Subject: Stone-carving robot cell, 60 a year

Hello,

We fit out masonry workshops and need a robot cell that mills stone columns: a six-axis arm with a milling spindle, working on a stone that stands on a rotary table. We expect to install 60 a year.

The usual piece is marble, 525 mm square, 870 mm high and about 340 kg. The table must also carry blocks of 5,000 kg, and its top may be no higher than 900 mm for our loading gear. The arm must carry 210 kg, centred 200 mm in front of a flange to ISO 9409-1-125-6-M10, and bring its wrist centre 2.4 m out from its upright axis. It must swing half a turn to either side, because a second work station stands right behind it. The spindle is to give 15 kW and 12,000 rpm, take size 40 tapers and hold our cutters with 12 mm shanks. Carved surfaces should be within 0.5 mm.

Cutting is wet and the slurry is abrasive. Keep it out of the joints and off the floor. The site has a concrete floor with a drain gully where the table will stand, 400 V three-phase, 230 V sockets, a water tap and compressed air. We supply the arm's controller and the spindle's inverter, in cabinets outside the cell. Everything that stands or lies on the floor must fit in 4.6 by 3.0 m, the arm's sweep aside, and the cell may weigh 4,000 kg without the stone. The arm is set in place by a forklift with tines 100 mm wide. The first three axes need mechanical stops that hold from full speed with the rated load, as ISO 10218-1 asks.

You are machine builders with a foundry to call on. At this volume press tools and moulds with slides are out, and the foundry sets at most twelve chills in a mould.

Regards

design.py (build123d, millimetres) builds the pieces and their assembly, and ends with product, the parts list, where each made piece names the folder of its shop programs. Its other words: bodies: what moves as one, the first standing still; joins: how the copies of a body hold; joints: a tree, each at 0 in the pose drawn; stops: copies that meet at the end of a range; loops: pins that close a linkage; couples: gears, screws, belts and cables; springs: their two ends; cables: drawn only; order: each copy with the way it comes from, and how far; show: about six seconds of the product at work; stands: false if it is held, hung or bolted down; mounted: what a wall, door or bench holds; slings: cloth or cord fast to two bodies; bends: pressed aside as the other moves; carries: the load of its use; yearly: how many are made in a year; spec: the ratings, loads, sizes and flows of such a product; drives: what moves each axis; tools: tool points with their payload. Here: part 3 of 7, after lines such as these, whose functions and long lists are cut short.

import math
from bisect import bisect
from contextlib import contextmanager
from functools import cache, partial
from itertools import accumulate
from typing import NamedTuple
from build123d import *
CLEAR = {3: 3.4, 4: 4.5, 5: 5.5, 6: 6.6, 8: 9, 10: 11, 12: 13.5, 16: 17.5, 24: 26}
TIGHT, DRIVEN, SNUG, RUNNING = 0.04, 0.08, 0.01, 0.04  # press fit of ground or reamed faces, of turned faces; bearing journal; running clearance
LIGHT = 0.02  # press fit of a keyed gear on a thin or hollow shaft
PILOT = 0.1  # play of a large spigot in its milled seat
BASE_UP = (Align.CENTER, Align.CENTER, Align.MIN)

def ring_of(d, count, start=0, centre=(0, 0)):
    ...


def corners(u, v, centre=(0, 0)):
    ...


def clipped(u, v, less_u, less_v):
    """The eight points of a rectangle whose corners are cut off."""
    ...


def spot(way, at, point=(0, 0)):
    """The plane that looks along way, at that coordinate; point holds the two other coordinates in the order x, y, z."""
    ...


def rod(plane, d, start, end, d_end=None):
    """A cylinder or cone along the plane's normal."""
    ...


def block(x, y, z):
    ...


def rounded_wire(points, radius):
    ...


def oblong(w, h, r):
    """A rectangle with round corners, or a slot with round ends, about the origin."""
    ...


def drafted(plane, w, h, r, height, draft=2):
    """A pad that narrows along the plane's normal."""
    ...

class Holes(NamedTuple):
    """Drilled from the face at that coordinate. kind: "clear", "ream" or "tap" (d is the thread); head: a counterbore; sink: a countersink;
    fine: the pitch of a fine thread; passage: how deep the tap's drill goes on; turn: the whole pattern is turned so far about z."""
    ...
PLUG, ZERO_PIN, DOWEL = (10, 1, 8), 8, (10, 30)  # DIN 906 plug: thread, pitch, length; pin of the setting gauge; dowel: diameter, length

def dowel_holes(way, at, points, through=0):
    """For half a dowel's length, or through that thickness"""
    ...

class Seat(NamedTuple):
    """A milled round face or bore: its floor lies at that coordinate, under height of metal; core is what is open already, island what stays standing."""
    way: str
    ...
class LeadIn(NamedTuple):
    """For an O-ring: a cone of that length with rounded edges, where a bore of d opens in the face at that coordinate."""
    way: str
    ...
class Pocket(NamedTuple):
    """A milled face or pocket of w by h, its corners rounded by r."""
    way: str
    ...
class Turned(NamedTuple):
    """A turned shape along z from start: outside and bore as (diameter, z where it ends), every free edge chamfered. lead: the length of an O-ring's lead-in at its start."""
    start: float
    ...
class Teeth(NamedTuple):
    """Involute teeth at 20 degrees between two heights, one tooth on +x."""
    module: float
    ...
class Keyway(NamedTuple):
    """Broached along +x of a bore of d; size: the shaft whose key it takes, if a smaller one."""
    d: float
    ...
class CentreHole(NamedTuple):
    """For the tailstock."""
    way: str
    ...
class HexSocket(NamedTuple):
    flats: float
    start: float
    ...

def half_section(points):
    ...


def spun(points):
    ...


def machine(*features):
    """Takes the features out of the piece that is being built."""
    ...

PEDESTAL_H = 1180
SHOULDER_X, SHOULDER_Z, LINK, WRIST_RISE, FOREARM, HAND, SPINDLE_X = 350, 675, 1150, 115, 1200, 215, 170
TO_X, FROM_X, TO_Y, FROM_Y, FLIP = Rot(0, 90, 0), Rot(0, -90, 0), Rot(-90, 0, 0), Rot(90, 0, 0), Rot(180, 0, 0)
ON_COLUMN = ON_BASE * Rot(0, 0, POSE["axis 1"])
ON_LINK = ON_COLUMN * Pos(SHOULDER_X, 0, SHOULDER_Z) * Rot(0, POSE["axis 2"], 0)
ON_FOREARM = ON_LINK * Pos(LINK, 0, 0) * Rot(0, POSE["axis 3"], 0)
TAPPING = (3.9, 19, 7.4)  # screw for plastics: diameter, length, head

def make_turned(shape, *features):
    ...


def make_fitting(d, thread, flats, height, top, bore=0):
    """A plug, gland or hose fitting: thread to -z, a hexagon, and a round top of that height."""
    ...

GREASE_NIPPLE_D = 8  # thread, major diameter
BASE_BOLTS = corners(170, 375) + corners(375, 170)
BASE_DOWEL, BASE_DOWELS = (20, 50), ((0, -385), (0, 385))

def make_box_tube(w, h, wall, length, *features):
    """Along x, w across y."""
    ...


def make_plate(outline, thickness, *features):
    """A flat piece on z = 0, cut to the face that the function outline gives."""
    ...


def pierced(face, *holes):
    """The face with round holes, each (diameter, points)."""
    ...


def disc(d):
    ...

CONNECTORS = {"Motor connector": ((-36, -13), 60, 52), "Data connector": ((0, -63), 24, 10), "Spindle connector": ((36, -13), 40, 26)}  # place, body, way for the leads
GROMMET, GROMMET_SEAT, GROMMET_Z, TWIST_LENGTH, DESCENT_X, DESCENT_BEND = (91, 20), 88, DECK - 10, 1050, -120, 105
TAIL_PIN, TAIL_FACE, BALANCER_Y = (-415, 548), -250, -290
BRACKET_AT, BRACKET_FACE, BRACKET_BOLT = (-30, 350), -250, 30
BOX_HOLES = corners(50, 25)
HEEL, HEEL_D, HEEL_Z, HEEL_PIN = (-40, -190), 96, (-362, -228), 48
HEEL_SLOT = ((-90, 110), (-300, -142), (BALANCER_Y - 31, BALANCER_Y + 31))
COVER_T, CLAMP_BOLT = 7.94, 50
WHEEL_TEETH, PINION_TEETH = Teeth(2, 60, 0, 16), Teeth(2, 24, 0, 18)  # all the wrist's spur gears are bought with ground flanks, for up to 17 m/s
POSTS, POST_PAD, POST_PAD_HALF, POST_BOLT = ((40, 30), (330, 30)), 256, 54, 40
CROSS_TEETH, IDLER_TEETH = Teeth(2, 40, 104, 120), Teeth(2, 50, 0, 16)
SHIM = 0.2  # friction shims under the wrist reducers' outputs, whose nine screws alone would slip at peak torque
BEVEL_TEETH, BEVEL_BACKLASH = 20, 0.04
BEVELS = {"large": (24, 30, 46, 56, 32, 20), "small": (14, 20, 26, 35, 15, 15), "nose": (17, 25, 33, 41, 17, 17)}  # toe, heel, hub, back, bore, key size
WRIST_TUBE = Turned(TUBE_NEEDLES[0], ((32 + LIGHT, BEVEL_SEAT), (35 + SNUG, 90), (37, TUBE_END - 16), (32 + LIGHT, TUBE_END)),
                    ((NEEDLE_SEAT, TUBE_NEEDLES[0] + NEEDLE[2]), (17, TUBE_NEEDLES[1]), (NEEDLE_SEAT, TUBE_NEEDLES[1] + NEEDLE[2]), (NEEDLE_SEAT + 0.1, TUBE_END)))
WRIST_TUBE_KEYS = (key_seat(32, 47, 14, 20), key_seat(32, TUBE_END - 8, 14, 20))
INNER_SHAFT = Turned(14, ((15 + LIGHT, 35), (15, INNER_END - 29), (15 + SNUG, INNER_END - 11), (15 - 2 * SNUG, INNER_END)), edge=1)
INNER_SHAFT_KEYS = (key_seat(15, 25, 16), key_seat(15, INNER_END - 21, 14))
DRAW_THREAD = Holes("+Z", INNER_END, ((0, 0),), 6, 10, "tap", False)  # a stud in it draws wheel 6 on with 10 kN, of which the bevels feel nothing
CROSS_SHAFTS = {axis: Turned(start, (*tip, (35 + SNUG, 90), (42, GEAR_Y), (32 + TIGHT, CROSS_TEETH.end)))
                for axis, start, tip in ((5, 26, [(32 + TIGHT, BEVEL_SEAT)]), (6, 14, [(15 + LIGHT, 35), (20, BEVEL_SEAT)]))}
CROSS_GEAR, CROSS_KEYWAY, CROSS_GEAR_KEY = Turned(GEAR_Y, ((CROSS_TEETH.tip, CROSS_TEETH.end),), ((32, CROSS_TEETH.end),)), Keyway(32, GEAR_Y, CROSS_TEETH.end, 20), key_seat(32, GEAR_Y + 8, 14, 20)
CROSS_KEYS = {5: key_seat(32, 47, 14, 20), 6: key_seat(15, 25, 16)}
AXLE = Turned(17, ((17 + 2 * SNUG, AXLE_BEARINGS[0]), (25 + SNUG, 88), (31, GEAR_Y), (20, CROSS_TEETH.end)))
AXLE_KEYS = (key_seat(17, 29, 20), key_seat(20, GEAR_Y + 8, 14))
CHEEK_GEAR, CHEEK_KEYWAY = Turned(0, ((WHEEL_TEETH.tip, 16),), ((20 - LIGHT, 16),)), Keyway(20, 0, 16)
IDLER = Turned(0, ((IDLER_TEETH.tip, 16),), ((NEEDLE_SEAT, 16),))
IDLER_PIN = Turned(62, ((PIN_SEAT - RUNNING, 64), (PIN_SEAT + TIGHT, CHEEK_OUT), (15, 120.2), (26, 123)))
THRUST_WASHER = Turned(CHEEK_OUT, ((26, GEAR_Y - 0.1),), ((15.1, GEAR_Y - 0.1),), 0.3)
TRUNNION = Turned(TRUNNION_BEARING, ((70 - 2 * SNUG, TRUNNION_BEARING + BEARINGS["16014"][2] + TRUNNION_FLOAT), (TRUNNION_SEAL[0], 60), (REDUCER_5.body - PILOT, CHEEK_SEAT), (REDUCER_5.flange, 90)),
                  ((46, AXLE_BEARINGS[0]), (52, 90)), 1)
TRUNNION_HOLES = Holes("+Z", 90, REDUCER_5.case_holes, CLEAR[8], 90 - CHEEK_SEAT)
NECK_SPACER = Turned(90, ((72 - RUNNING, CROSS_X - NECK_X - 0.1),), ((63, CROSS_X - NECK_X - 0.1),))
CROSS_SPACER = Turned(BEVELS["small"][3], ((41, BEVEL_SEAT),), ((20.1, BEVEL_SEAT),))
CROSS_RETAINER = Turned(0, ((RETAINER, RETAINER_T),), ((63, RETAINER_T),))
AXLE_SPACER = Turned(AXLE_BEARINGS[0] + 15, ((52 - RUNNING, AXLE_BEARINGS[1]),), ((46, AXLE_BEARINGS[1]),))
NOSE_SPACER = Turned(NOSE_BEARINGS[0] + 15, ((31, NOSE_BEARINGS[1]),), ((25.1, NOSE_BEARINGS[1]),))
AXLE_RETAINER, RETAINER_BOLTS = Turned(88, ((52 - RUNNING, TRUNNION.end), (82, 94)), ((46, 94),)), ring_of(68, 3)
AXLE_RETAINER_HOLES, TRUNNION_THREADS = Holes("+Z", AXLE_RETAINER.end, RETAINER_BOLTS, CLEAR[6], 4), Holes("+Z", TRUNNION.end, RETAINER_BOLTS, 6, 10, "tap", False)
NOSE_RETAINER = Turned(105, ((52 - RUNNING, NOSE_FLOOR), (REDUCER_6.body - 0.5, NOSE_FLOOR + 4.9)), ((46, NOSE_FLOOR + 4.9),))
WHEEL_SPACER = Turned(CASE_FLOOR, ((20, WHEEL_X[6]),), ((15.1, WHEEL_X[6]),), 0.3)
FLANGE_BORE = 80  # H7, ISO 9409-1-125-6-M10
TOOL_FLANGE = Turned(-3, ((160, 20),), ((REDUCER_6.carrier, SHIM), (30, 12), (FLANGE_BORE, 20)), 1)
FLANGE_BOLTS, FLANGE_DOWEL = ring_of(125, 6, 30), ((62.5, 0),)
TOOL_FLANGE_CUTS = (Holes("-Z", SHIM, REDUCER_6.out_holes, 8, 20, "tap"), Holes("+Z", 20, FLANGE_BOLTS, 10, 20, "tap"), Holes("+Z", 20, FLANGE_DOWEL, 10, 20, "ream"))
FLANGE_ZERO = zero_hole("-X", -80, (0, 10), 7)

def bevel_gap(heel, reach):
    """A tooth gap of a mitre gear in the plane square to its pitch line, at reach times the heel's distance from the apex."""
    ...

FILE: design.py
@cache
def make_bevel(size):
    """Straight mitre gear, its apex at the origin; the teeth stand a quarter pitch off the keyway, so that two of them mesh."""
    toe, heel, hub, back, bore, key = BEVELS[size]
    rise, share = 2 * heel / BEVEL_TEETH / math.sqrt(2), toe / heel
    tip = lambda r: (r, r * (heel - rise) / (heel + rise))
    face = share * (heel + 1.5 * rise)
    with BuildPart() as gear:
        revolve(half_section([(bore / 2, face), (2 * toe - face, face), tip(share * (heel + rise)), tip(heel + 0.5), (heel + 0.5, heel - 0.5), (heel - 5, heel + 5), (hub / 2, heel + 5), (hub / 2, back), (bore / 2, back)]), Axis.Z)
        gap = Solid.make_loft([bevel_gap(heel, 0.9 * share), bevel_gap(heel, 1.05)], ruled=True)
        add([Rot(0, 0, 360 * (k + 0.25) / BEVEL_TEETH) * gap for k in range(BEVEL_TEETH)], mode=Mode.SUBTRACT)
        machine(Keyway(bore, toe, back, key))
    return gear.part


def make_wrist_tube():
    return make_turned(WRIST_TUBE, *WRIST_TUBE_KEYS)


def make_inner_shaft():
    return make_turned(INNER_SHAFT, *INNER_SHAFT_KEYS, DRAW_THREAD)


def make_cross_shaft(axis):
    return make_turned(CROSS_SHAFTS[axis], CROSS_KEYS[axis], CROSS_GEAR_KEY)


def make_cross_gear():
    return make_turned(CROSS_GEAR, CROSS_TEETH, CROSS_KEYWAY)


def make_axle():
    return make_turned(AXLE, *AXLE_KEYS, CentreHole("-Z", AXLE.start))


def make_cheek_gear():
    return make_turned(CHEEK_GEAR, WHEEL_TEETH, CHEEK_KEYWAY)


def make_idler():
    return make_turned(IDLER, IDLER_TEETH)


def make_idler_pin():
    return make_turned(IDLER_PIN)


def make_thrust_washer():
    return make_turned(THRUST_WASHER)


def make_trunnion():
    return make_turned(TRUNNION, TRUNNION_HOLES, TRUNNION_THREADS)


def make_cross_retainer():
    """The wrist cover keeps it over the outer bearing, with 0.15 of play."""
    return make_turned(CROSS_RETAINER)


def make_neck_spacer():
    return make_turned(NECK_SPACER)


def make_cross_spacer():
    return make_turned(CROSS_SPACER)


def make_axle_spacer():
    return make_turned(AXLE_SPACER)


def make_nose_spacer():
    return make_turned(NOSE_SPACER)


def make_axle_retainer():
    return make_turned(AXLE_RETAINER, AXLE_RETAINER_HOLES)


def make_nose_retainer():
    return make_turned(NOSE_RETAINER)


def make_wheel_spacer():
    return make_turned(WHEEL_SPACER)


@cache
def make_friction_shim(r):
    """Under the output face of that reducer."""
    with BuildPart() as shim:
        extrude(pierced(disc(r.carrier - 3), (r.out_circle - 26, [(0, 0)]), (CLEAR[r.out_bolt], r.out_holes)), SHIM, dir=(0, 0, -1))
    return shim.part


def make_tool_flange():
    return make_turned(TOOL_FLANGE, *TOOL_FLANGE_CUTS, FLANGE_ZERO)


# ---------------------------------------------------------------- balancer; x from the tail pin to the rod eye

HEEL_AT = (ON_COLUMN.inverse() * ON_LINK * Pos(HEEL[0], 0, -HEEL[1])).position
BALANCER_LENGTH = math.hypot(HEEL_AT.X - TAIL_PIN[0], HEEL_AT.Z - TAIL_PIN[1])
ON_BARREL = ON_COLUMN * Pos(TAIL_PIN[0], BALANCER_Y, TAIL_PIN[1]) * Rot(0, -math.degrees(math.atan2(HEEL_AT.Z - TAIL_PIN[1], HEEL_AT.X - TAIL_PIN[0])), 0)
ON_ROD = ON_BARREL * Pos(BALANCER_LENGTH, 0, 0)
BARREL_D, BARREL_BORE, ROD_D, ROD_X = 60.325, 50.8, 28.575, (-465, -70)
# Oil on the rod side, 170 bar with the link arm upright and 205 with it laid forward: 28 kN, 5500 N m about axis 2.
# Laid forward at full speed, the gas reaches 229 bar, and 250 if it is 20 K warmer: 76% of the 330 at which the bursting disc opens.
ACCUMULATOR, ACCUMULATOR_WALL, ACCUMULATOR_NECK = (118, 160.5), 7, (38, 18, 12)  # 0.95 l; the necks' diameter and their lengths on the oil and gas sides
MANIFOLD, MANIFOLD_X, ACCUMULATOR_Z, GLAND_BOLTS = (63.5, 88.9, 236), 382, 92, corners(28, 28)
PASSAGE_X, GAUGE_Z = -6, 66
O_RING_CORD, O_RING_ROOM = 3, (2.4, 4)
GLAND_RING_SEAT = BARREL_BORE + 2 * O_RING_ROOM[0]
SEAT_LEAD, SPIGOT_LEAD = 1.5, 2.5  # the oiled ring is laid into the manifold, and the gland's spigot is pushed through it
BONDED_SEALS, SEAL_T, SPOT_FACE = {16: (16.7, 24), 18: (18.7, 26)}, 1.5, 0.5
# The barrel runs on through the manifold, so that piston and gland share one bore, which is honed after the manifold's fillet weld.
# The eye is then welded on over its spigot, 33 short of the piston's travel, and bored last
GLAND_FACE, BARREL_SOCKET = MANIFOLD[0] / 2 - SPOT_FACE, 60.5

BARREL_X = (47, MANIFOLD_X + GLAND_FACE - O_RING_ROOM[1])
BARREL_PORTS = tuple(Holes("+X", BARREL_D / 2, ((0, MANIFOLD_X + PASSAGE_X),), 12, 6, turn=turn) for turn in (0, 180, 270))
BARREL_EYE = Turned(-35, ((114, 35),), ((72, -18), (80, 35)), 1)
BARREL_EYE_FLAT = Seat("+X", BARREL_X[0], (0, 0), 114, 11, island=BARREL_BORE - PILOT)
BARREL_VENT = Holes("-X", -BARREL_D / 2, ((0, BARREL_X[0] + 21),), PLUG[0], 6, "tap", fine=PLUG[1])
EYE_CAP = Turned(18.2, ((80 + DRIVEN, 35), (96, 41), (62, 47)), ((56, 43), (0, 47)), 1)
NIPPLE_HOLE, PULLER_HOLES = Holes("+Z", EYE_CAP.end, ((0, 0),), 8, 4, "tap", fine=1), Holes("+Z", EYE_CAP.end, ring_of(42, 2, 90), 6, 4, "tap")
TAIL_AXLE = Turned(0, ((45 - RUNNING, 62), (50, 84), (40 + SNUG, 119.5)), ((17.5, 119.5),))
TAIL_SEAL = (50, 72, 8)
TAIL_WASHER = Turned(120, ((50, 126),), ((17.5, 126),))
NIPPLE_RECESS = (26, HEEL_Z[0] + 12)  # diameter and floor
HEEL_AXLE = Turned(HEEL_Z[0] - 4, ((HEEL_PIN + 6, HEEL_Z[0] + 2), (HEEL_PIN + TIGHT, HEEL_SLOT[2][0] - 2), (HEEL_PIN, HEEL_Z[1] - 2)), (NIPPLE_RECESS, (0, HEEL_Z[1] - 2)), 1)
HEEL_GREASE_WAY = (Holes("-Z", NIPPLE_RECESS[1], ((0, 0),), GREASE_NIPPLE_D, 8, "tap", False, fine=1, passage=BALANCER_Y + 7 - NIPPLE_RECESS[1]),
                   Holes("-Y", -HEEL_PIN / 2, ((0, BALANCER_Y),), 4, HEEL_PIN / 2, through=False))  # comes out between the two rows of needles


def oil_port(way, at, points, d, passage=0):
    """A port of fine pitch under a spot face for its bonded seal; without a passage it is tapped through to the barrel."""
    return Holes(way, at - math.copysign(SPOT_FACE, at), points, d, 14 if passage else 16, "tap", not passage, fine=1.5, passage=passage)


OIL_PORTS = {
    "Accumulator": (oil_port("-X", -MANIFOLD[0] / 2, ((0, -ACCUMULATOR_Z), (0, ACCUMULATOR_Z)), 18, 24),),
    "Pressure gauge": (oil_port("-Y", -MANIFOLD[1] / 2, ((PASSAGE_X, GAUGE_Z),), 16, 41),),
    "Test coupling": (oil_port("-Y", -MANIFOLD[1] / 2, ((PASSAGE_X, 0),), 16), oil_port("-Y", -MANIFOLD[1] / 2, ((PASSAGE_X, -40),), 16, 41)),  # one fills, one bleeds and lets down
    "Bursting disc": (oil_port("+Y", MANIFOLD[1] / 2, ((PASSAGE_X, -GAUGE_Z),), 16, 41),),
    "Filler plug": tuple(oil_port(way, side * MANIFOLD[2] / 2, ((PASSAGE_X, 0),), 16, 96) for way, side in (("+Z", 1), ("-Z", -1))),
}
GLAND_SEAT = (
    Seat("+X", GLAND_FACE, (0, 0), 102, SPOT_FACE, BARREL_BORE),
    Seat("+X", GLAND_FACE - O_RING_ROOM[1], (0, 0), GLAND_RING_SEAT, O_RING_ROOM[1], BARREL_BORE),
    LeadIn("+X", GLAND_FACE, (0, 0), GLAND_RING_SEAT, SEAT_LEAD),
    Holes("+X", GLAND_FACE, GLAND_BOLTS, 10, 18, "tap", False),
)
MANIFOLD_CUTS = (
    Seat("-X", BARREL_X[1] - MANIFOLD_X, (0, 0), BARREL_SOCKET, BARREL_X[1] - MANIFOLD_X + MANIFOLD[0] / 2),
    Seat("-X", MANIFOLD[0] / 2, (0, 0), BARREL_BORE, SPOT_FACE + O_RING_ROOM[1]),
    *(Seat(port.way, port.at, p, BONDED_SEALS[port.d][1] + 2, SPOT_FACE) for ports in OIL_PORTS.values() for port in ports for p in port.points),
    *(port for ports in OIL_PORTS.values() for port in ports),
)
ROD_SEAL, WIPER_T = (ROD_D, 38, 8), 7
GLAND = Turned(-22, ((BARREL_BORE - RUNNING, 0), (98, 15)), ((ROD_SEAL[1], -14), (ROD_D + 0.1, 15 - WIPER_T), (ROD_SEAL[1], 15)), lead=SPIGOT_LEAD)
GLAND_HOLES = Holes("+Z", 15, GLAND_BOLTS, CLEAR[10], 15)
PISTON_ROD = Turned(ROD_X[0], ((ROD_D, ROD_X[1]),), edge=1.5)
ROD_HOLES = (Holes("-Z", ROD_X[0], ((0, 0),), 16, 29, "tap", False), Holes("+Z", ROD_X[1], ((0, 0),), 20, 32, "tap", False))
PISTON_RING_Z = 8  # the rod stands in the piston's socket, where an O-ring seals it
PISTON = Turned(-36, ((BARREL_BORE - 2, -30), (BARREL_BORE - 0.15, -6), (BARREL_BORE - 2, 14)),
                ((26, -20), (17, 0), (ROD_D + RUNNING, PISTON_RING_Z - O_RING_ROOM[1] / 2), (ROD_D + 2 * O_RING_ROOM[0], PISTON_RING_Z + O_RING_ROOM[1] / 2), (ROD_D + RUNNING, 14)), 0.2)
# RNA 6908, its needles on the hardened heel axle: 28 kN are 0.42 of its dynamic rating, and 35 kN leave a static safety of 3.6
HEEL_BEARING, HEEL_SEAL_T, ROD_EYE = (HEEL_PIN + 0.03, 62, 40), 8, 88


def make_barrel():
    return make_turned(Turned(BARREL_X[0], ((BARREL_D, BARREL_X[1]),), ((BARREL_BORE, BARREL_X[1]),), 0), BARREL_VENT, *BARREL_PORTS)


def make_barrel_eye():
    return make_turned(BARREL_EYE, BARREL_EYE_FLAT)


def make_eye_cap():
    return make_turned(EYE_CAP, NIPPLE_HOLE, PULLER_HOLES)


def make_tail_axle():
    return make_turned(TAIL_AXLE)


def make_tail_washer():
    return make_turned(TAIL_WASHER)


def make_heel_axle():
    return make_turned(HEEL_AXLE, *HEEL_GREASE_WAY)


@cache
def make_manifold():
    with BuildPart() as manifold:
        Box(*MANIFOLD)
        machine(*MANIFOLD_CUTS, *GLAND_SEAT)
    return manifold.part


def make_gland():
    return make_turned(GLAND, GLAND_HOLES)


@cache
def make_o_ring(d):
    """In its groove round that diameter."""
    with BuildPart() as ring:
        Torus((d + O_RING_ROOM[0]) / 2, O_RING_CORD / 2)
    return ring.part


def make_piston_rod():
    return make_turned(PISTON_ROD, *ROD_HOLES)


@cache
def make_rod_end():
    half = HEEL_BEARING[2] / 2 + HEEL_SEAL_T
    with BuildPart() as eye:
        add([rod(spot("+Y", 0), ROD_EYE, -half, half), rod(spot("-X", 0), 30, 20, -ROD_X[1]), rod(spot("-X", 0), 20, -ROD_X[1], 30 - ROD_X[1])])
        add(rod(spot("+Y", 0), HEEL_BEARING[1], -half, half), mode=Mode.SUBTRACT)
    return eye.part


@cache
def make_accumulator():
    (d, length), (neck, low, high) = ACCUMULATOR, ACCUMULATOR_NECK
    with BuildPart() as bottle:
        with BuildSketch(Plane.XZ):
            Rectangle(neck, low + length + high, align=(Align.CENTER, Align.MIN))
            Rectangle(18, 13, align=(Align.CENTER, Align.MAX))
            with Locations((0, low + length / 2)):
                SlotOverall(length, d, rotation=90)
                SlotOverall(length - 2 * ACCUMULATOR_WALL, d - 2 * ACCUMULATOR_WALL, rotation=90, mode=Mode.SUBTRACT)
            Rectangle(8, length, mode=Mode.SUBTRACT)
            split(bisect_by=Plane.YZ)
        revolve(axis=Axis.Z)
    return bottle.part


@cache
def make_gauge():
    with BuildPart() as gauge:
        revolve(Turned(-12, ((16, 12), (64, 40)), ((0, 38), (56, 40))).face(), Axis.Z)
        add(HexSocket(22, 0, 12).solids())
    return gauge.part


# ---------------------------------------------------------------- resolver box

BOX, BOX_WALL, LID_T, STANDOFF = (152.4, 120.65, 88.9), 6, 3.04, 25
BOARD, BOARD_T, BOARD_CORNER, BOARD_HOLES, LID_HOLES = (124, 92), 1.6, 8, corners(54, 38), corners(69, 53)
GLANDS_AT = tuple((18 * k, 62) for k in range(-3, 4))
BOARD_PLUGS = tuple((x, 28) for x, _ in GLANDS_AT)
BOX_CUTS = (
    Pocket("+Z", BOX_WALL, (0, 0), BOX[0] - 2 * BOX_WALL, BOX[1] - 2 * BOX_WALL, 20, BOX[2] - BOX_WALL),
    Holes("+Z", BOX[2], LID_HOLES, 4, 10, "tap", False),
    Holes("-Z", 0, BOX_HOLES, CLEAR[6], BOX_WALL),
    Holes("-Z", 0, BOARD_HOLES, 3, BOX_WALL, "tap"),
    Holes("+Y", BOX[1] / 2, GLANDS_AT, 12, BOX_WALL + 3, "tap", fine=1.5),
)


@cache
def make_resolver_box():
    with BuildPart() as box:
        Box(*BOX, align=BASE_UP)
        machine(*BOX_CUTS)
    return box.part


GASKET, GASKET_GAP = 3, 1.9  # foam, free and squeezed


def box_gasket_outline():
    return pierced(Face(oblong(BOX[0], BOX[1], 2).outer_wire(), [oblong(BOX_CUTS[0].w, BOX_CUTS[0].h, 20).outer_wire()]), (CLEAR[4], LID_HOLES))


def make_box_gasket():
    return make_plate(box_gasket_outline, GASKET)


def box_lid_outline():
    return pierced(oblong(BOX[0], BOX[1], 2), (CLEAR[4], LID_HOLES))


def make_box_lid():
    return make_plate(box_lid_outline, LID_T)


def board_outline():
    return pierced(oblong(*BOARD, BOARD_CORNER), (3.2, BOARD_HOLES))


def make_resolver_board():
    return make_plate(board_outline, BOARD_T)


STANDOFF_HOLE = Holes("+Z", STANDOFF, ((0, 0),), 3, 7, "tap", False)


@cache
def make_standoff():
    with BuildPart() as standoff:
        add([*HexSocket(5.5, 0, STANDOFF).solids(), rod(Plane.XY, 3, -6, 0)])
        machine(STANDOFF_HOLE)
    return standoff.part


# ---------------------------------------------------------------- dress pack

CONDUIT, CLAMP_R, CLAMP_W, CLAMP_WALL = 72, 51, 36, 3.5
CORRUGATION = (8, 67, 3)  # the conduit's pitch, and the diameter and width of the ribs that lock into its grooves; the conduit is drawn smooth
BRACKET_T, BRACKET_BEND, BRACKET_W, BRACKET_Y, BRACKET_Z = 7.94, 9.5, 110, -392, (310, 372, 538)  # underside, top of the inner and of the outer leg
BRACKET_CLAMP = (-60, 472)
BRACKET_HOLES = (Holes("+Y", BRACKET_FACE, tuple((BRACKET_AT[0] + u, BRACKET_AT[1]) for u in (-BRACKET_BOLT, BRACKET_BOLT)), CLEAR[10], BRACKET_T),
                 Holes("-Y", BRACKET_Y, tuple((BRACKET_CLAMP[0], BRACKET_CLAMP[1] + v) for v in (-CLAMP_BOLT, CLAMP_BOLT)), 8, BRACKET_T, "tap"))


def ribs(bore, middle, count):
    """The points of a bore's profile round so many ribs."""
    pitch, d, width = CORRUGATION
    return [(r / 2, middle + (k - (count - 1) / 2) * pitch + z * width) for k in range(count) for r, z in ((bore, -0.6), (d, -0.4), (d, 0.4), (bore, 0.6))]


def conduit_room(bore, start, end, middle, count):
    """Along x."""
    return TO_X * spun([(0, start), (bore / 2, start), *ribs(bore, middle, count), (bore / 2, end), (0, end)])


def clamp_room():
    """The conduit's way and the screws' holes."""
    return [conduit_room(CONDUIT + 0.4, -CLAMP_W, CLAMP_W, 0, 3), *(rod(spot("+Z", 0, (0, y)), CLEAR[8] + 1, 0, CLAMP_R, CLEAR[8]) for y in (-CLAMP_BOLT, CLAMP_BOLT))]


@cache
def make_clamp_half():
    """A ribbed saddle between two screw bosses, parted at z = 0; the conduit runs along x."""
    r, a = (CONDUIT + 1) / 2 + CLAMP_WALL, CLAMP_W / 2
    rim = [(r, a - 4.4), (CLAMP_R - 3, a - 3.6), (CLAMP_R - 3, a - 1.2), (r - CLAMP_WALL - 1, a), (0, a)]
    with BuildPart() as half:
        add(TO_X * spun([*((u, -v) for u, v in rim[::-1]), *rim]))
        add([drafted(Plane.XY, 26, 2 * CLAMP_BOLT + 26, 10, CLAMP_WALL - 0.5, 0.7), drafted(Plane.XY, 3.4, 2 * CLAMP_BOLT, 1.2, CLAMP_R - 3, 0.7)])
        add([rod(spot("+Z", 0, (0, y)), 16.6, 0, CLAMP_R, 15) for y in (-CLAMP_BOLT, CLAMP_BOLT)])
        add([block((-CLAMP_W, CLAMP_W), (-CLAMP_R, CLAMP_R), (-CLAMP_R, 0)), *clamp_room()], mode=Mode.SUBTRACT)
    return half.part


@cache
def make_clamp_bracket():
    low, t = BRACKET_Z[0], BRACKET_T
    with BuildPart() as bracket:
        with BuildSketch(Plane.YZ.offset(BRACKET_AT[0])) as side:
            Polygon((BRACKET_FACE, BRACKET_Z[1]), (BRACKET_FACE - t, BRACKET_Z[1]), (BRACKET_FACE - t, low + t), (BRACKET_Y + t, low + t), (BRACKET_Y + t, BRACKET_Z[2]), (BRACKET_Y, BRACKET_Z[2]), (BRACKET_Y, low), (BRACKET_FACE, low), align=None)
            for z, radius in ((low + t, BRACKET_BEND), (low, BRACKET_BEND + t)):
                fillet([v for v in side.vertices() if abs(v.Y - z) < 0.01], radius)
        extrude(amount=BRACKET_W / 2, both=True)
        machine(*BRACKET_HOLES)
    return bracket.part


# Conduit end, protectors and seat ring are each two like halves, screwed together round the conduit with their ribs in its grooves.
SOCKET, NECK, RING_BORE = (-108, -70), (CORRUGATION[1] - 0.6, -62.3, -25.7), CONDUIT + 0.4  # the conduit end's socket; the neck by which it swivels in the clamp
FUNNEL_END, PROTECTOR_SIZE = 130, (100, 52)
RING_SCREW_R, RING_LUG = 42.5, 6  # from the axis; the wall under a screw's head


def ring_screws(levels):
    """Places of the screws that go from one half, which lies on +y, into the other."""
    return [spot("+Y", RING_LUG, (RING_SCREW_R, z)).location for z in levels]


@cache
def make_ring_half(profile, levels):
    d, length, head = TAPPING
    with BuildPart() as half:
        revolve(half_section(profile), Axis.Z, 180)
        for z in levels:
            machine(Holes("+Y", 60, ((RING_SCREW_R, z),), d + 0.5, 60, head=(head + 0.6, 60 - RING_LUG)), Holes("-Y", 0, ((-RING_SCREW_R, z),), 0.75 * d, length - RING_LUG + 2))
    return half.part


FUNNEL_SCREWS, PROTECTOR_SCREWS, SEAT_SCREWS = (-98, -78, -12, 24), (-12, 12), (12,)


def make_conduit_end():
    (start, end), (d, low, high), r = SOCKET, NECK, RING_BORE / 2
    outside = [(48, start), (50, start + 2), (50, low - 5), (41, low), (d / 2, low), (d / 2, high), (41, high), (49, high + 5), (49, 40), (62, FUNNEL_END)]
    inside = [(r, start), *ribs(RING_BORE, (start + end) / 2, 4), (r, end), (28.5, end), (28.5, 46), (56, FUNNEL_END)]
    return make_ring_half((*outside, *inside[::-1]), FUNNEL_SCREWS)


def make_protector():
    r, a = PROTECTOR_SIZE[0] / 2, PROTECTOR_SIZE[1] / 2
    inside = [(RING_BORE / 2 + 3, -a), (RING_BORE / 2, 6 - a), *ribs(RING_BORE, 0, 2), (RING_BORE / 2, a - 6), (RING_BORE / 2 + 3, a)]
    return make_ring_half(((r - 6, -a), (r, 6 - a), (r, a - 6), (r - 6, a), *inside[::-1]), PROTECTOR_SCREWS)


RETRACTOR_AT, RETRACTOR_TILT = (345, 85, 482), 4
ON_RETRACTOR = ON_FOREARM * Pos(RETRACTOR_AT) * Rot(0, RETRACTOR_TILT, 0)
LEG_GAP, SHELL_H, RAIL_T = 210, 52, 7.94
BOW_X, BOW_STRAIGHT, LEG_JOINT = -575, 150, -255
LEG_X = {"front": (LEG_JOINT, 0), "rear": (BOW_X, LEG_JOINT), "inlet": (BOW_X, -485)}
LEG_BORE = {"front": 89, "rear": 97, "inlet": CONDUIT + 0.4}  # the inlet's ribs hold the conduit
LEG_SCREWS = {"front": corners(70, 58, (-150, 0)), "rear": corners(95, 58, (-415, 0)), "inlet": ((-548, -45), (-548, 45))}
LEG_RIB = ((49, 26), (50.5, 30), (50.5, 33))  # along both flanks
MOUTH_GROOVES = (-26, -12)  # between the three collars at a leg's mouth
BOW_R, BOW_FLANGE = LEG_GAP / 2 + SHELL_H, 5
# The conduit's bend comes forward by half the stroke, 148, and then still stands 7 behind the last of these posts.
BOW_SCREWS = ((-20, -30), (-20, 30), (-55, 0))
BOW_LUGS = ((-45, BOW_R + 8), (-45, -BOW_R - 8), (-BOW_STRAIGHT - BOW_R - 8, 0))
LUG_RIB, LUG_RIB_T, LUG_RIB_GAP = ((-15, 0), (7, 0), (7, 22), (-15, 30)), 4, 28  # one on each side of a lug's screw
SEAT_LENGTH = (24, 36)  # to the spring's seat, and overall
SPRING, SPRING_X = (5.3, 88, 24, 580), (BOW_X + SEAT_LENGTH[0], -40)  # wire, outside, coils, free length
POST_TUBE, POST_FOOT, POST_FOOT_T = (50.8, 50.8, 3.175), 104, 7.94


@cache
def make_leg_shell(leg):
    """Half of a straight length of the housing, parted at z = 0."""
    (start, end), bore = LEG_X[leg], LEG_BORE[leg]
    with BuildPart() as shell:
        extrude(spot("+X", start) * oblong(2 * SHELL_H, 2 * SHELL_H, 40), end - start - (0 if leg == "rear" else 40), dir=(1, 0, 0))
        if leg != "rear":
            grooves = [(SHELL_H - deep, x + u) for x in MOUTH_GROOVES for deep, u in ((1, -4.5), (5, -3), (5, 3), (1, 4.5))]
            add(Pos(end, 0, 0) * TO_X * spun([(0, -42), (SHELL_H - 1, -42), *grooves, (SHELL_H - 1, -2), (SHELL_H - 3, 0), (0, 0)]))
        add(block((start, end - 45), (-SHELL_H - 3, SHELL_H + 3), (0, 5)))
        extrude(spot("+X", start) * Face(Wire.make_polygon([*LEG_RIB, *((-y, z) for y, z in LEG_RIB[::-1])])), end - 45 - start, dir=(1, 0, 0))
        add(block((start - 1, end + 1), (-80, 80), (-80, 0)), mode=Mode.SUBTRACT)
        for x, y in LEG_SCREWS[leg]:
            extrude(Pos(x, math.copysign(abs(y) + 8, y) / 2) * oblong(26, abs(y) + 8, 6), SHELL_H, dir=(0, 0, 1))
        add(conduit_room(bore, start, SPRING_X[1] if leg == "front" else end, (start + end) / 2, 6 * (leg == "inlet")), mode=Mode.SUBTRACT)
        if leg == "front":
            add(rod(spot("+X", 0), CONDUIT + 3, SPRING_X[1], end, CONDUIT + 12), mode=Mode.SUBTRACT)
        machine(Holes("+Z", SHELL_H, LEG_SCREWS[leg], CLEAR[6], SHELL_H))
    return shell.part


@cache
def make_bow_shell():
    """Half of the pan in which the conduit turns; its mouths lie at x = 0, on both sides of y = 0."""
    def pan(less):
        r, h, edge = BOW_R - less, SHELL_H - less, 36 - less
        rim = [Edge.make_line((0, 0, 0), (0, r, 0)), Edge.make_line((0, r, 0), (0, r, h - edge)), Edge.make_tangent_arc((0, r, h - edge), (0, 0, 1), (0, r - edge, h)), Edge.make_line((0, r - edge, h), (0, 0, h)), Edge.make_line((0, 0, h), (0, 0, 0))]
        half = Pos(-BOW_STRAIGHT, 0, 0) * Face(Wire(rim))
        side = Solid.extrude(half, (BOW_STRAIGHT - less, 0, 0))
        return side.fuse(side.mirror(Plane.XZ), Solid.revolve(half, 180, Axis((-BOW_STRAIGHT, 0, 0), (0, 0, 1)))).clean()

    with BuildPart() as shell:
        add([pan(0), rod(spot("+Z", 0, (-BOW_STRAIGHT, 0)), 2 * BOW_R + 6, 0, BOW_FLANGE) & block((-400, -BOW_STRAIGHT), (-200, 200), (0, BOW_FLANGE)), block((-BOW_STRAIGHT, 0), (-BOW_R - 3, BOW_R + 3), (0, BOW_FLANGE))])
        for x, y in BOW_LUGS:
            extrude(Pos(x + (0 if y else 4), y - math.copysign(4, y) * bool(y)) * oblong(*((44, 22) if y else (22, 44)), 4), BOW_FLANGE, dir=(0, 0, 1))
            lug = Pos(x, y) * Rot(0, 0, math.copysign(90, y) if y else 180)
            add([lug * Solid.extrude(Pos(0, side * LUG_RIB_GAP / 2) * half_section(LUG_RIB), (0, side * LUG_RIB_T, 0)) for side in (-1, 1)])
        add([pan(4), *(rod(spot("+X", 0, (y, 0)), 82, -10, 0) for y in (-LEG_GAP / 2, LEG_GAP / 2))], mode=Mode.SUBTRACT)
        add([rod(spot("+Z", 0, p), 18, 0, SHELL_H - 1) for p in BOW_SCREWS])
        machine(Holes("+Z", SHELL_H, BOW_SCREWS, CLEAR[6], SHELL_H), Holes("+Z", BOW_FLANGE, BOW_LUGS, CLEAR[6], BOW_FLANGE))
    return shell.part


RAIL_SCREWS = (*LEG_SCREWS["front"], *LEG_SCREWS["rear"], *((x, y - LEG_GAP) for x, y in LEG_SCREWS["inlet"]), *((x + BOW_X, y - LEG_GAP / 2) for x, y in BOW_SCREWS))
RAIL_HOLES = Holes("+Z", RAIL_T, RAIL_SCREWS, 6, RAIL_T, "tap")


def rail_outline():
    return Face(rounded_wire([(-660, -170), (-575, -LEG_GAP - 56), (-525, -LEG_GAP - 56), (-525, -150), (-440, -90), (0, -90), (0, -20), (-60, 68), (-530, 68), (-660, -40)], 10))


def make_retractor_rail():
    return make_plate(rail_outline, RAIL_T, RAIL_HOLES)


def post_height(k):
    """From the post's foot to the rail, on its axis."""
    tilt = math.radians(RETRACTOR_TILT)
    return RETRACTOR_AT[2] - (SHELL_H + RAIL_T) / math.cos(tilt) + (RETRACTOR_AT[0] - POSTS[k][0]) * math.tan(tilt) - POST_PAD - POST_FOOT_T


@cache
def make_retractor_post(k):
    with BuildPart() as post:
        add(FROM_X * Pos(150, 0, 0) * make_box_tube(*POST_TUBE, 300))
        split(bisect_by=Plane(Pos(0, 0, post_height(k)) * Rot(0, RETRACTOR_TILT, 0)), keep=Keep.BOTTOM)
    return post.part


def post_foot_outline():
    return pierced(oblong(POST_FOOT, POST_FOOT, 10), (CLEAR[10], corners(POST_BOLT, POST_BOLT)), (10, [(0, 0)]))


def make_post_foot():
    return make_plate(post_foot_outline, POST_FOOT_T)


def make_seat_ring():
    (seat, length), r, spigot = SEAT_LENGTH, LEG_BORE["rear"] / 2 - 0.4, SPRING[1] / 2 - SPRING[0] - 0.1
    inside = [(RING_BORE / 2, 0), *ribs(RING_BORE, seat / 2, 3), (RING_BORE / 2, length)]
    return make_ring_half(((r - 1, 0), (r, 1), (r, seat), (spigot, seat), (spigot, length), *inside[::-1]), SEAT_SCREWS)


def make_return_spring():
    return make_turned(Turned(0, ((SPRING[1], SPRING_X[1] - SPRING_X[0]),), ((SPRING[1] - 2 * SPRING[0], SPRING_X[1] - SPRING_X[0]),), 0))


# ---------------------------------------------------------------- spindle head; origin on the spindle's axis, z up

HOUSING, HOUSING_Z, HOUSING_BORE, HOUSING_EDGE = 215, (-160, 170), 164, 5
ADAPTER_T, FRONT_T, NOSE_PLATE_T = 19.05, 15.88, 31.75
HUB_LENGTH = SPINDLE_X - HOUSING / 2 - ADAPTER_T
SIDE_BOLTS = tuple((y, z) for y in (-94, 94) for z in (-95, 5, 105))
NOSE_BOLTS, JACKET_BOLTS, WATER_PORTS = corners(72, 72), ring_of(144, 4, 45), ((-92, 0), (0, 92), (92, 0))
SENSOR_BOLTS, TERMINAL_BOLTS = ((-38, -130), (-38, -80)), corners(32, 50, (0, 80))
# The spindle passes the extruded bore with room to spare: its tail stands in a milled seat, its nose in the dowelled nose plate.
JACKET_TAIL, JACKET_NOSE, JACKET_PLAY = (168, 60), 128, 0.06
JACKET_END = HOUSING_Z[1] + 0.8  # the release cylinder stands clear of the housing, so that the nose plate alone seats the spindle
NOSE_DOWELS, SIDE_DOWELS = ((40, -92), (-40, 92)), ((-94, -45), (94, 55))
HOUSING_CUTS = (
    *(Pocket(way, side * (HOUSING / 2 - 24), (x, z), 40, 44, 7, 24) for way, side in (("+Y", 1), ("-Y", -1)) for x in (-72, 72) for z in (-95, 5, 105)),
    Holes("-Y", -HOUSING / 2, SENSOR_BOLTS, 6, 12, "tap", False),
    Holes("+Y", HOUSING / 2, TERMINAL_BOLTS, 6, 12, "tap", False),
    *(Holes(way, side * HOUSING / 2, SIDE_BOLTS, 10, 15.5, "tap") for way, side in (("+X", 1), ("-X", -1))),
    Holes("-Z", HOUSING_Z[0], NOSE_BOLTS, 10, 21, "tap", False),
    Seat("+Z", HOUSING_Z[1] - JACKET_TAIL[1] - 2, (0, 0), JACKET_TAIL[0] + JACKET_PLAY, JACKET_TAIL[1] + 2, HOUSING_BORE),
    dowel_holes("-Z", HOUSING_Z[0], NOSE_DOWELS),
    dowel_holes("-X", -HOUSING / 2, SIDE_DOWELS),
)
HOUSING_OUTLINE = clipped(HOUSING / 2, HOUSING / 2, HOUSING_EDGE, HOUSING_EDGE)
FLANGE_HUB = Turned(-6, ((FLANGE_BORE - RUNNING, 0), (160, HUB_LENGTH), (FLANGE_BORE - RUNNING, HUB_LENGTH + 5)), ((40, HUB_LENGTH + 5),), 1)
FLANGE_HUB_CUTS = (Holes("-Z", 0, FLANGE_BOLTS, CLEAR[10], HUB_LENGTH), dowel_holes("-Z", 0, FLANGE_DOWEL, HUB_LENGTH))
ADAPTER_CLAMP = 300
ADAPTER_CUTS = (Holes("+Z", ADAPTER_T, tuple((v, u) for u, v in FLANGE_BOLTS), CLEAR[10], ADAPTER_T, head=(18, 11)), Holes("+Z", ADAPTER_T, SIDE_BOLTS, CLEAR[10], ADAPTER_T),
                Holes("+Z", ADAPTER_T, ((ADAPTER_CLAMP - CLAMP_BOLT, 0), (ADAPTER_CLAMP + CLAMP_BOLT, 0)), 8, ADAPTER_T, "tap"),
                Seat("+Z", 0, (0, 0), FLANGE_BORE, ADAPTER_T), dowel_holes("+Z", ADAPTER_T, (*SIDE_DOWELS, (0, -FLANGE_DOWEL[0][0])), ADAPTER_T))
FRONT_MID, FRONT_CORNER, FRONT_LEDGE = (0, sum(HOUSING_Z) / 2), (25, 40), FRONT_T - 10.5
FRONT_GRID = (*((y, FRONT_MID[1] + 77 * row) for y in (-25, 25) for row in range(-2, 3)), *((y, FRONT_MID[1]) for y in (-76, 76)),
              *(p for y, z in ((76, 92), (76, 106), (76, 152), (97, 45), (97, 125)) for p in corners(y, z, FRONT_MID)))  # for fittings and sensors
SPLITTER, SPLITTER_AT, SPLITTER_BOLTS = (30, 76, 25), (92, 55), ((0, -31), (0, 31))
SPLITTER_OUTLETS, SPLITTER_COLLAR = (-17, 0, 17), (15, 10)
FRONT_CUTS = (
    *(Pocket("+Z", FRONT_T - 6, (0, FRONT_MID[1] + side * z), w, h, min(w, h) / 2, 6) for z, w, h in ((40, 48, 16), (115, 14, 60)) for side in (-1, 1)),
    *(Pocket("+Z", FRONT_LEDGE, (y + math.copysign(9, y), z), 36, 18, 9, FRONT_T - FRONT_LEDGE) for y, z in SIDE_BOLTS),
    Holes("+Z", FRONT_LEDGE, SIDE_BOLTS, CLEAR[10], FRONT_LEDGE),
    Holes("+Z", FRONT_T, FRONT_GRID, 8, FRONT_T, "tap"),
    Holes("+Z", FRONT_T, tuple((SPLITTER_AT[0] + u, SPLITTER_AT[1] + v) for u, v in SPLITTER_BOLTS), 6, FRONT_T, "tap"),
)
NOSE_PLATE = (215.9, 215.9, NOSE_PLATE_T)
WATER_INLETS = tuple(Holes(way, side * NOSE_PLATE[0] / 2, ((0, 19),), 12, 12, "tap", False, fine=1.5, passage=18) for way, side in (("-X", -1), ("+Y", 1), ("+X", 1)))
NOSE_PLATE_CUTS = (
    Seat("-Z", NOSE_PLATE_T, (0, 0), JACKET_NOSE + JACKET_PLAY, NOSE_PLATE_T),
    Holes("-Z", 0, NOSE_BOLTS, CLEAR[10], NOSE_PLATE_T),
    Holes("-Z", 0, JACKET_BOLTS, CLEAR[8], NOSE_PLATE_T),
    dowel_holes("-Z", 0, NOSE_DOWELS, NOSE_PLATE_T),
    Holes("-Z", 0, WATER_PORTS, 12, 12, "tap", False, fine=1.5, passage=18),
    *WATER_INLETS,
)
JACKET_THREADS = Holes("-Z", HOUSING_Z[0], JACKET_BOLTS, 8, 16, "tap", False)
SPINDLE_NOSE, TOOL_TIP = -311, -478
# Collet chuck ER40, DIN 6499: the nut's 30 degree cone drives the collet into the holder's 8 degree cone, which closes it on the shank.
CHUCK_FACE, CHUCK_NUT, CHUCK_THREAD, CUTTER_SHANK = SPINDLE_NOSE - 74, (63, 25.5), 50, (12, 42)

COLLET, COLLET_CROWN, COLLET_GAUGE = (41, 46), 6.5, (40, 11.5)  # diameter and length; from its face to its widest, and to the holder's mouth
TAPER = ((44.45 / 2, SPINDLE_NOSE), (44.45 / 2 - 65.4 * 7 / 48, SPINDLE_NOSE + 65.4))  # 7:24 taper, size 40
SPINDLE_BEARINGS = (-218, -199, -180, 130)
NOZZLES = (((0, 0, 0), (0, 0, -24), (-8, 12, -62), (8, 35, -120), (24, 48, -178), (47, 35, -228)),
           ((0, 0, 0), (0, 0, -24), (10, 40, -46), (30, 92, -24), (46, 128, -62), (40, 80, -128), (30, 12, -178), (22, -37, -228)),
           ((0, 0, 0), (0, 0, -24), (6, 35, -48), (6, 100, -52), (-4, 125, -92), (-22, 85, -135)))


@cache
def make_spindle_housing():
    with BuildPart() as housing:
        with BuildSketch(Plane.XY.offset(HOUSING_Z[0])):
            Polygon(*HOUSING_OUTLINE, align=None)
            Circle(HOUSING_BORE / 2, mode=Mode.SUBTRACT)
        extrude(amount=HOUSING_Z[1] - HOUSING_Z[0])
        machine(*HOUSING_CUTS)
    return housing.part


def make_flange_hub():
    return make_turned(FLANGE_HUB, *FLANGE_HUB_CUTS)


def adapter_outline():
    half, arm = HOUSING / 2, ADAPTER_CLAMP + CLAMP_BOLT + 16
    return Face(rounded_wire([(-half, -115), (half, -115), (half, -45), (half + 60, -24), (arm, -24), (arm, 24), (half + 60, 24), (half, 45), (half, 125), (-half, 125)], 10))


def make_adapter_plate():
    return make_plate(adapter_outline, ADAPTER_T, *ADAPTER_CUTS)


def front_plate_outline():
    return Pos(FRONT_MID) * Face(rounded_wire(clipped(HOUSING / 2, (HOUSING_Z[1] - HOUSING_Z[0]) / 2, *FRONT_CORNER), 3))


def make_front_plate():
    return make_plate(front_plate_outline, FRONT_T, *FRONT_CUTS)


def splitter_ports():
    """The inlet, then the three outlets; each looks out of its flank."""
    return [spot(way, side * SPLITTER[0] / 2, (v, SPLITTER[2] / 2)) for way, side, places in (("-X", -1, SPLITTER_OUTLETS[-1:]), ("+X", 1, SPLITTER_OUTLETS)) for v in places]


@cache
def make_water_splitter():
    (w, _, h), (collar, length) = SPLITTER, SPLITTER_COLLAR
    with BuildPart() as splitter:
        Box(*SPLITTER, align=BASE_UP)
        chamfer(splitter.edges().filter_by(Axis.Z), 2)
        add([rod(port, collar, 0, length) for port in splitter_ports()])
        add([rod(port, 10, -w / 2, length) for port in splitter_ports()], mode=Mode.SUBTRACT)
        add(rod(spot("+Y", 0, (0, h / 2)), 12, SPLITTER_OUTLETS[0] - 7, SPLITTER_OUTLETS[-1] + 7), mode=Mode.SUBTRACT)
        machine(Holes("+Z", h, SPLITTER_BOLTS, CLEAR[6], h))
    return splitter.part


@cache
def make_nose_plate():
    with BuildPart() as plate:
        Box(*NOSE_PLATE, align=BASE_UP)
        machine(*NOSE_PLATE_CUTS)
    return plate.part


@cache
def make_spindle_jacket():
    """With the screws of its bearing cap."""
    (d, length), cap = JACKET_TAIL, -214
    with BuildPart() as jacket:
        revolve(Turned(-230, ((104, cap), (JACKET_NOSE, HOUSING_Z[0]), (160, -120), (152, HOUSING_Z[1] - length), (d, JACKET_END)), ((70, -218), (100, -135), (136, 120), (100, JACKET_END)), 1.5).face(), Axis.Z)
        add([rod(spot("-Z", cap, p), 8.5, 0, 5) for p in ring_of(115, 8, 22.5)])
        machine(JACKET_THREADS)
    return jacket.part


def make_spindle_stator():
    return make_turned(Turned(-125, ((124, -100), (136, 80), (124, 105)), ((96, -100), (89, 80), (96, 105)), 2))


@cache
def make_spindle_shaft():
    with BuildPart() as shaft:
        revolve(Turned(SPINDLE_NOSE, ((82, -232), (65, -100), (88, 80), (65, 160)), ((25, -100), (40, 160)), 1.5).face(), Axis.Z)
        revolve(half_section([(0, SPINDLE_NOSE), *TAPER, (0, TAPER[1][1])]), Axis.Z, mode=Mode.SUBTRACT)
    return shaft.part


def make_drawbar():
    return make_turned(Turned(-222, ((24.9, -190), (16, 120), (39.8, 135), (16, 185)), ((15, -208), (0, 185))))


@cache
def make_spring_stack():
    with BuildPart() as stack:
        revolve(half_section([*((19.8 - 3 * (k % 2), -100 + 5.5 * k) for k in range(41)), (8.1, 120), (8.1, -100)]), Axis.Z)
    return stack.part


@cache
def make_release_cylinder():
    top = JACKET_END
    fins = [(d, top + 42 + 7 * k) for k, d in enumerate((186, 176) * 5 + (186,))]
    with BuildPart() as cylinder:
        extrude(spot("+Z", top) * oblong(HOUSING - 6, HOUSING - 6, 30), 28, dir=(0, 0, 1), taper=12)
        revolve(Turned(top + 28, (*fins, (164, top + 138), (130, top + 162)), edge=2).face(), Axis.Z)
        add([rod(spot("+Z", top + 162, p), 14, 0, 10) for p in ring_of(104, 8)])
        add(rod(Plane.XY, 100, top, top + 25), mode=Mode.SUBTRACT)
    return cylinder.part


def collet_cone(depth):
    """The point of the 8 degree cone so far behind the chuck's face."""
    return COLLET_GAUGE[0] / 2 - (depth - COLLET_GAUGE[1]) * math.tan(math.radians(8)), CHUCK_FACE + depth


def collet_nose():
    return (COLLET[0] / 2 - COLLET_CROWN * math.tan(math.radians(30)), CHUCK_FACE), (COLLET[0] / 2, CHUCK_FACE + COLLET_CROWN)


@cache
def make_tool_holder():
    z, r, mouth, floor = SPINDLE_NOSE, CHUCK_NUT[0] / 2, collet_cone(COLLET_GAUGE[1]), collet_cone(COLLET[1] + 4)
    with BuildPart() as holder:
        revolve(half_section([(0, -209), (7.4, -209), (7.4, -216), (5, -219), (5, TAPER[1][1]), *((u + TIGHT / 2, v) for u, v in TAPER[::-1]), (22.2, z - 2), (r, z - 2), (r, z - 9), (26.5, z - 12), (26.5, z - 15), (r, z - 18), (r, z - 24),
                              (CHUCK_THREAD / 2, z - 26), (CHUCK_THREAD / 2, mouth[1]), mouth, floor, (0, floor[1])]), Axis.Z)
    return holder.part


@cache
def make_collet():
    """Slit from each end in turn."""
    r, (face, crown), back = (CUTTER_SHANK[0] - LIGHT) / 2, collet_nose(), collet_cone(COLLET[1])
    groove = [(crown[0] - 3, crown[1]), (crown[0] - 3, crown[1] + 3), collet_cone(COLLET_CROWN + 3)]
    with BuildPart() as collet:
        revolve(half_section([(r, CHUCK_FACE), face, crown, *groove, back, (r, back[1])]), Axis.Z)
        for k in range(6):
            with Locations(Pos(0, 0, CHUCK_FACE + (5 if k % 2 else -5)) * Rot(0, 0, 30 * k)):
                Box(COLLET[0] + 2, 0.8, COLLET[1], align=BASE_UP, mode=Mode.SUBTRACT)
    return collet.part


@cache
def make_collet_nut():
    """With six slots for its spanner."""
    r, top, (face, crown) = CHUCK_NUT[0] / 2, CHUCK_FACE + CHUCK_NUT[1], collet_nose()
    with BuildPart() as nut:
        revolve(half_section([face, (r - 5, CHUCK_FACE), (r, CHUCK_FACE + 4), (r, top - 1), (r - 1, top), (CHUCK_THREAD / 2, top), (CHUCK_THREAD / 2, crown[1]), crown]), Axis.Z)
        with Locations((0, 0, CHUCK_FACE)), PolarLocations(r, 6):
            Box(7, 7, 11, align=BASE_UP, mode=Mode.SUBTRACT)
    return nut.part


@cache
def make_cutter():
    r, top = CUTTER_SHANK[0] / 2, CHUCK_FACE + CUTTER_SHANK[1]
    with BuildPart() as cutter:
        revolve(half_section([(0, TOOL_TIP), (1, TOOL_TIP), (2, TOOL_TIP + 1), (r, TOOL_TIP + 55), (r, top - 1), (r - 1, top), (0, top)]), Axis.Z)
    return cutter.part


def nozzle_path(k):
    return Edge.make_spline([Vector(p) for p in NOZZLES[k][1:]], tangents=[Vector(0, 0, -1), (Vector(NOZZLES[k][-1]) - Vector(NOZZLES[k][-2])).normalized()])


@cache
def make_nozzle(k):
    """A jointed hose as it is set, its thread to +z."""
    path = nozzle_path(k)
    count = round(path.length / 15)
    joints = [Vector(), *(path.position_at(i / count) for i in range(count + 1))]
    tip = Plane(joints[-3], z_dir=joints[-1] - joints[-3])
    with BuildPart() as nozzle:
        add([rod(Plane.XY, 12, -20, 10), *HexSocket(17, -8, 0).solids()])
        add([Solid.make_sphere(9.5, Plane(b, z_dir=b - a)) for a, b in zip(joints[:-3], joints[1:])])
        add(rod(tip, 15, -2, 32, 6))
        add(rod(Plane.XY, 7, joints[1].Z - 1, 10), mode=Mode.SUBTRACT)
        sweep(Face(Wire.make_circle(3, Plane(joints[1]))), path.trim(0, (count - 1.9) / count), mode=Mode.SUBTRACT)
        add(rod(tip, 4, 0, 32), mode=Mode.SUBTRACT)
    return nozzle.part


@cache
def make_small_box(w, h, depth, bolts):
    """A bought box with a round boss on its lid, screwed on through its body."""
    with BuildPart() as box:
        extrude(oblong(w, h, 8), depth, dir=(0, 0, 1))
        add(rod(Plane.XY, 0.4 * w, depth, depth + 3))
        machine(Holes("+Z", depth, bolts, CLEAR[6], depth))
    return box.part


SENSOR_AT, TERMINAL_AT, TERMINAL_BOX = (-66, -105), (0, 80), (100, 160, 60)
TERMINAL_GLANDS = ((-18, 32.5), (20, 32.5))


def make_sensor_box():
    return make_small_box(76, 76, 50, tuple((x - SENSOR_AT[0], z - SENSOR_AT[1]) for x, z in SENSOR_BOLTS))


@cache
def make_terminal_box():
    """With the glands of its two cables."""
    with BuildPart() as box:
        add(make_small_box(*TERMINAL_BOX, tuple((x - TERMINAL_AT[0], z - TERMINAL_AT[1]) for x, z in TERMINAL_BOLTS)))
        add([spot("-Y", -TERMINAL_BOX[1] / 2, p).location * make_fitting(25, 2, 29, 8, 16, 16) for p in TERMINAL_GLANDS])
    return box.part


# ---------------------------------------------------------------- pedestal and table body: eight-sided weldments

WALL_T, FOOT_T, TOP_T, GUSSET_T, PANEL_T, TRAY_T = 12.7, 25.4, 31.75, 19.05, 1.9, 3.04
TABLE_H, DECK_T, PLATTER_T, PLATTER_D, RING_H = 795, 18, 38.1, 1530, 80
PLATTER_Z = TABLE_H - DECK_T - PLATTER_T
RECESS, SKIM = 2, 1.75  # seats that are milled after welding: of the slewing ring, and of the arm's base
RING_Z = PLATTER_Z + RECESS - RING_H


class Stand(NamedTuple):
    flats: float
    foot: float
    floor: float
    top: float
    gusset: tuple  # top above the floor, radius of the toe
    eyes: tuple
    panel: tuple  # width, height, middle above the floor
    anchors: tuple
    hole: float

    @property
    def side(self):
        return round((self.flats - 2 * WALL_T) * math.tan(math.pi / 8) - 0.05, 1)

    @property
    def low(self):
        return self.floor + FOOT_T

    @property
    def height(self):
        return self.top - TOP_T - self.low

    @property
    def corner(self):
        return self.flats / 2 * math.cos(math.pi / 8) + self.side / 2 * math.sin(math.pi / 8)

    def panel_holes(self, z=0):
        return corners(self.panel[0] / 2 - 11, self.panel[1] / 2 - 11, (0, z))

    @property
    def panel_threads(self):
        return Holes("+Z", WALL_T, self.panel_holes(self.panel[2] - self.low), 6, WALL_T, "tap")


PEDESTAL = Stand(1060, 1480, 0, PEDESTAL_H + SKIM, (700, 755), ((50, 70), (50, 165)), (325, 300, 745), ring_of(1400, 8, -30), 800)
TABLE = Stand(860, 1350, TRAY_T, RING_Z + RECESS, (272, 655), ((70, 85),), (280, 190, 385), ring_of(1300, 8, -29), 740)
ANCHOR_SLOT = (56, 32)
TABLE_DOOR = TABLE._replace(panel=(280, 430, 250))  # the wall toward the robot, through which motor 7 comes out
DOOR_NIPPLES = Holes("+Z", WALL_T, ((-130, 475), (130, 475)), GREASE_NIPPLE_D, WALL_T, "tap", fine=1)  # above the door, for the ring's teeth and its raceway
PEDESTAL_BOLTING = Holes("+Z", TOP_T, ring_of(440, 6), 9, TOP_T)  # clamping holes
PEDESTAL_CUTS = (Seat("+Z", TOP_T - SKIM, (0, 0), 1150, SKIM, island=600), Holes("+Z", TOP_T - SKIM, BASE_BOLTS, 24, TOP_T - SKIM, "tap"), Holes("+Z", TOP_T - SKIM, BASE_DOWELS, BASE_DOWEL[0], TOP_T - SKIM, "ream"))
GROMMET_EYE, STAY_W, STAY_T = 150, 60, 19.05  # the metal round a grommet of axis 1's cables, and the stay that holds the lowest
STAY_Z = PEDESTAL_H + GROMMET_Z - TWIST_LENGTH - GROMMET[1]


def octagon(flats, radius):
    return Face(rounded_wire(ring_of(flats / math.cos(math.pi / 8), 8, 22.5), radius))


def foot_outline(stand):
    return pierced(octagon(stand.foot, 15), (stand.hole, [(0, 0)]))


def slotted_foot_outline(stand):
    """Its anchor slots point at the centre."""
    face, slot = foot_outline(stand), oblong(*ANCHOR_SLOT, ANCHOR_SLOT[1] / 2).outer_wire()
    return Face(face.outer_wire(), [*face.inner_wires(), *(Pos(x, y) * Rot(0, 0, math.degrees(math.atan2(y, x))) * slot for x, y in stand.anchors)])


def wall_outline(stand, window):
    face = Face(Wire.make_polygon(corners(stand.side / 2, stand.height / 2, (0, stand.height / 2))))
    return Face(face.outer_wire(), [Pos(0, stand.panel[2] - stand.low) * oblong(stand.panel[0] - 50, stand.panel[1] - 50, 15).outer_wire()]) if window else face


def gusset_outline(stand):
    high, long = stand.gusset[0] - stand.low, round(stand.gusset[1] - stand.corner)
    return pierced(Face(Wire.make_polygon([(0, 0), (long, 0), (long, 25), (28, high), (0, high)])), (42, stand.eyes))


def panel_outline(stand):
    return pierced(oblong(*stand.panel[:2], 6), (CLEAR[6], stand.panel_holes()))


TABLE_SOCKETS, TABLE_EARTH = {"Motor connector": (-40, 135), "Data connector": (40, 135)}, (-40, 40)


def socket_panel_outline(stand):
    return pierced(panel_outline(stand), (CLEAR[8], [TABLE_EARTH]), *((CONNECTORS[name][1] + 0.5, [p]) for name, p in TABLE_SOCKETS.items()))


def anchor_holes(stand):
    return Holes("+Z", FOOT_T, stand.anchors, 25, FOOT_T)


@cache
def make_stand_plate(stand, piece):
    outline, thickness, *features = {"foot": (foot_outline, FOOT_T, anchor_holes(stand)), "wall": (partial(wall_outline, window=False), WALL_T), "window wall": (partial(wall_outline, window=True), WALL_T, stand.panel_threads),
                                     "door wall": (partial(wall_outline, window=True), WALL_T, stand.panel_threads, DOOR_NIPPLES), "slotted foot": (slotted_foot_outline, FOOT_T),
                                     "gusset": (gusset_outline, GUSSET_T), "panel": (panel_outline, PANEL_T), "socket panel": (socket_panel_outline, PANEL_T)}[piece]
    with BuildPart() as plate:
        extrude(outline(stand), thickness, dir=(0, 0, 1))
        machine(*features)
    return plate.part


def pedestal_top_outline():
    with BuildSketch() as opening:
        Circle(150)
        split(bisect_by=Plane.YZ.offset(DESCENT_X + GROMMET_EYE / 2))
        fillet(opening.vertices().group_by(Axis.X)[0], 16)
    return pierced(Face(octagon(PEDESTAL.flats, 12).outer_wire(), [opening.face().outer_wire()]), (GROMMET_SEAT, [(DESCENT_X, 0)]))


def make_pedestal_top():
    return make_plate(pedestal_top_outline, TOP_T, PEDESTAL_BOLTING, *PEDESTAL_CUTS)


def cable_stay_outline():
    """Spans the pedestal from wall to wall."""
    with BuildSketch() as outline:
        Rectangle(PEDESTAL.flats - 2 * WALL_T, STAY_W)
        Circle(GROMMET_EYE / 2)
        fillet(outline.vertices().filter_by_position(Axis.X, -GROMMET_EYE, GROMMET_EYE).filter_by(lambda v: abs(v.Y) > 1), 20)
        Circle(GROMMET_SEAT / 2, mode=Mode.SUBTRACT)
    return outline.face()


def make_cable_stay():
    return make_plate(cable_stay_outline, STAY_T)


@cache
def make_anchor():
    """Stud, washer and nut as far as they stand above the floor."""
    with BuildPart() as anchor:
        add([rod(Plane.XY, 24, 0, FOOT_T + 42), rod(Plane.XY, 44, FOOT_T, FOOT_T + 4), *HexSocket(36, FOOT_T + 4, FOOT_T + 25).solids()])
    return anchor.part


# ---------------------------------------------------------------- table drive, platter and deck

# The gearbox's spigot stands in an eccentric bush, which is turned until the mesh has 0.04 of play: half an arc minute at the platter.
RING_TEETH, TABLE_PINION_TEETH = Teeth(6, 100, 16, RING_H, 0), Teeth(6, 21, 0, 60, 0.04, 0.38)
TABLE_DRIVE = (-(RING_TEETH.pitch - TABLE_PINION_TEETH.pitch) / 2, 0)
RACE, RING_D, RING_OUTER_H = 744, 820, 60
OUTER_BOLTS, INNER_BOLTS, GEARBOX_BOLTS = ring_of(786, 18), ring_of(686, 18, 10), ring_of(230, 4)
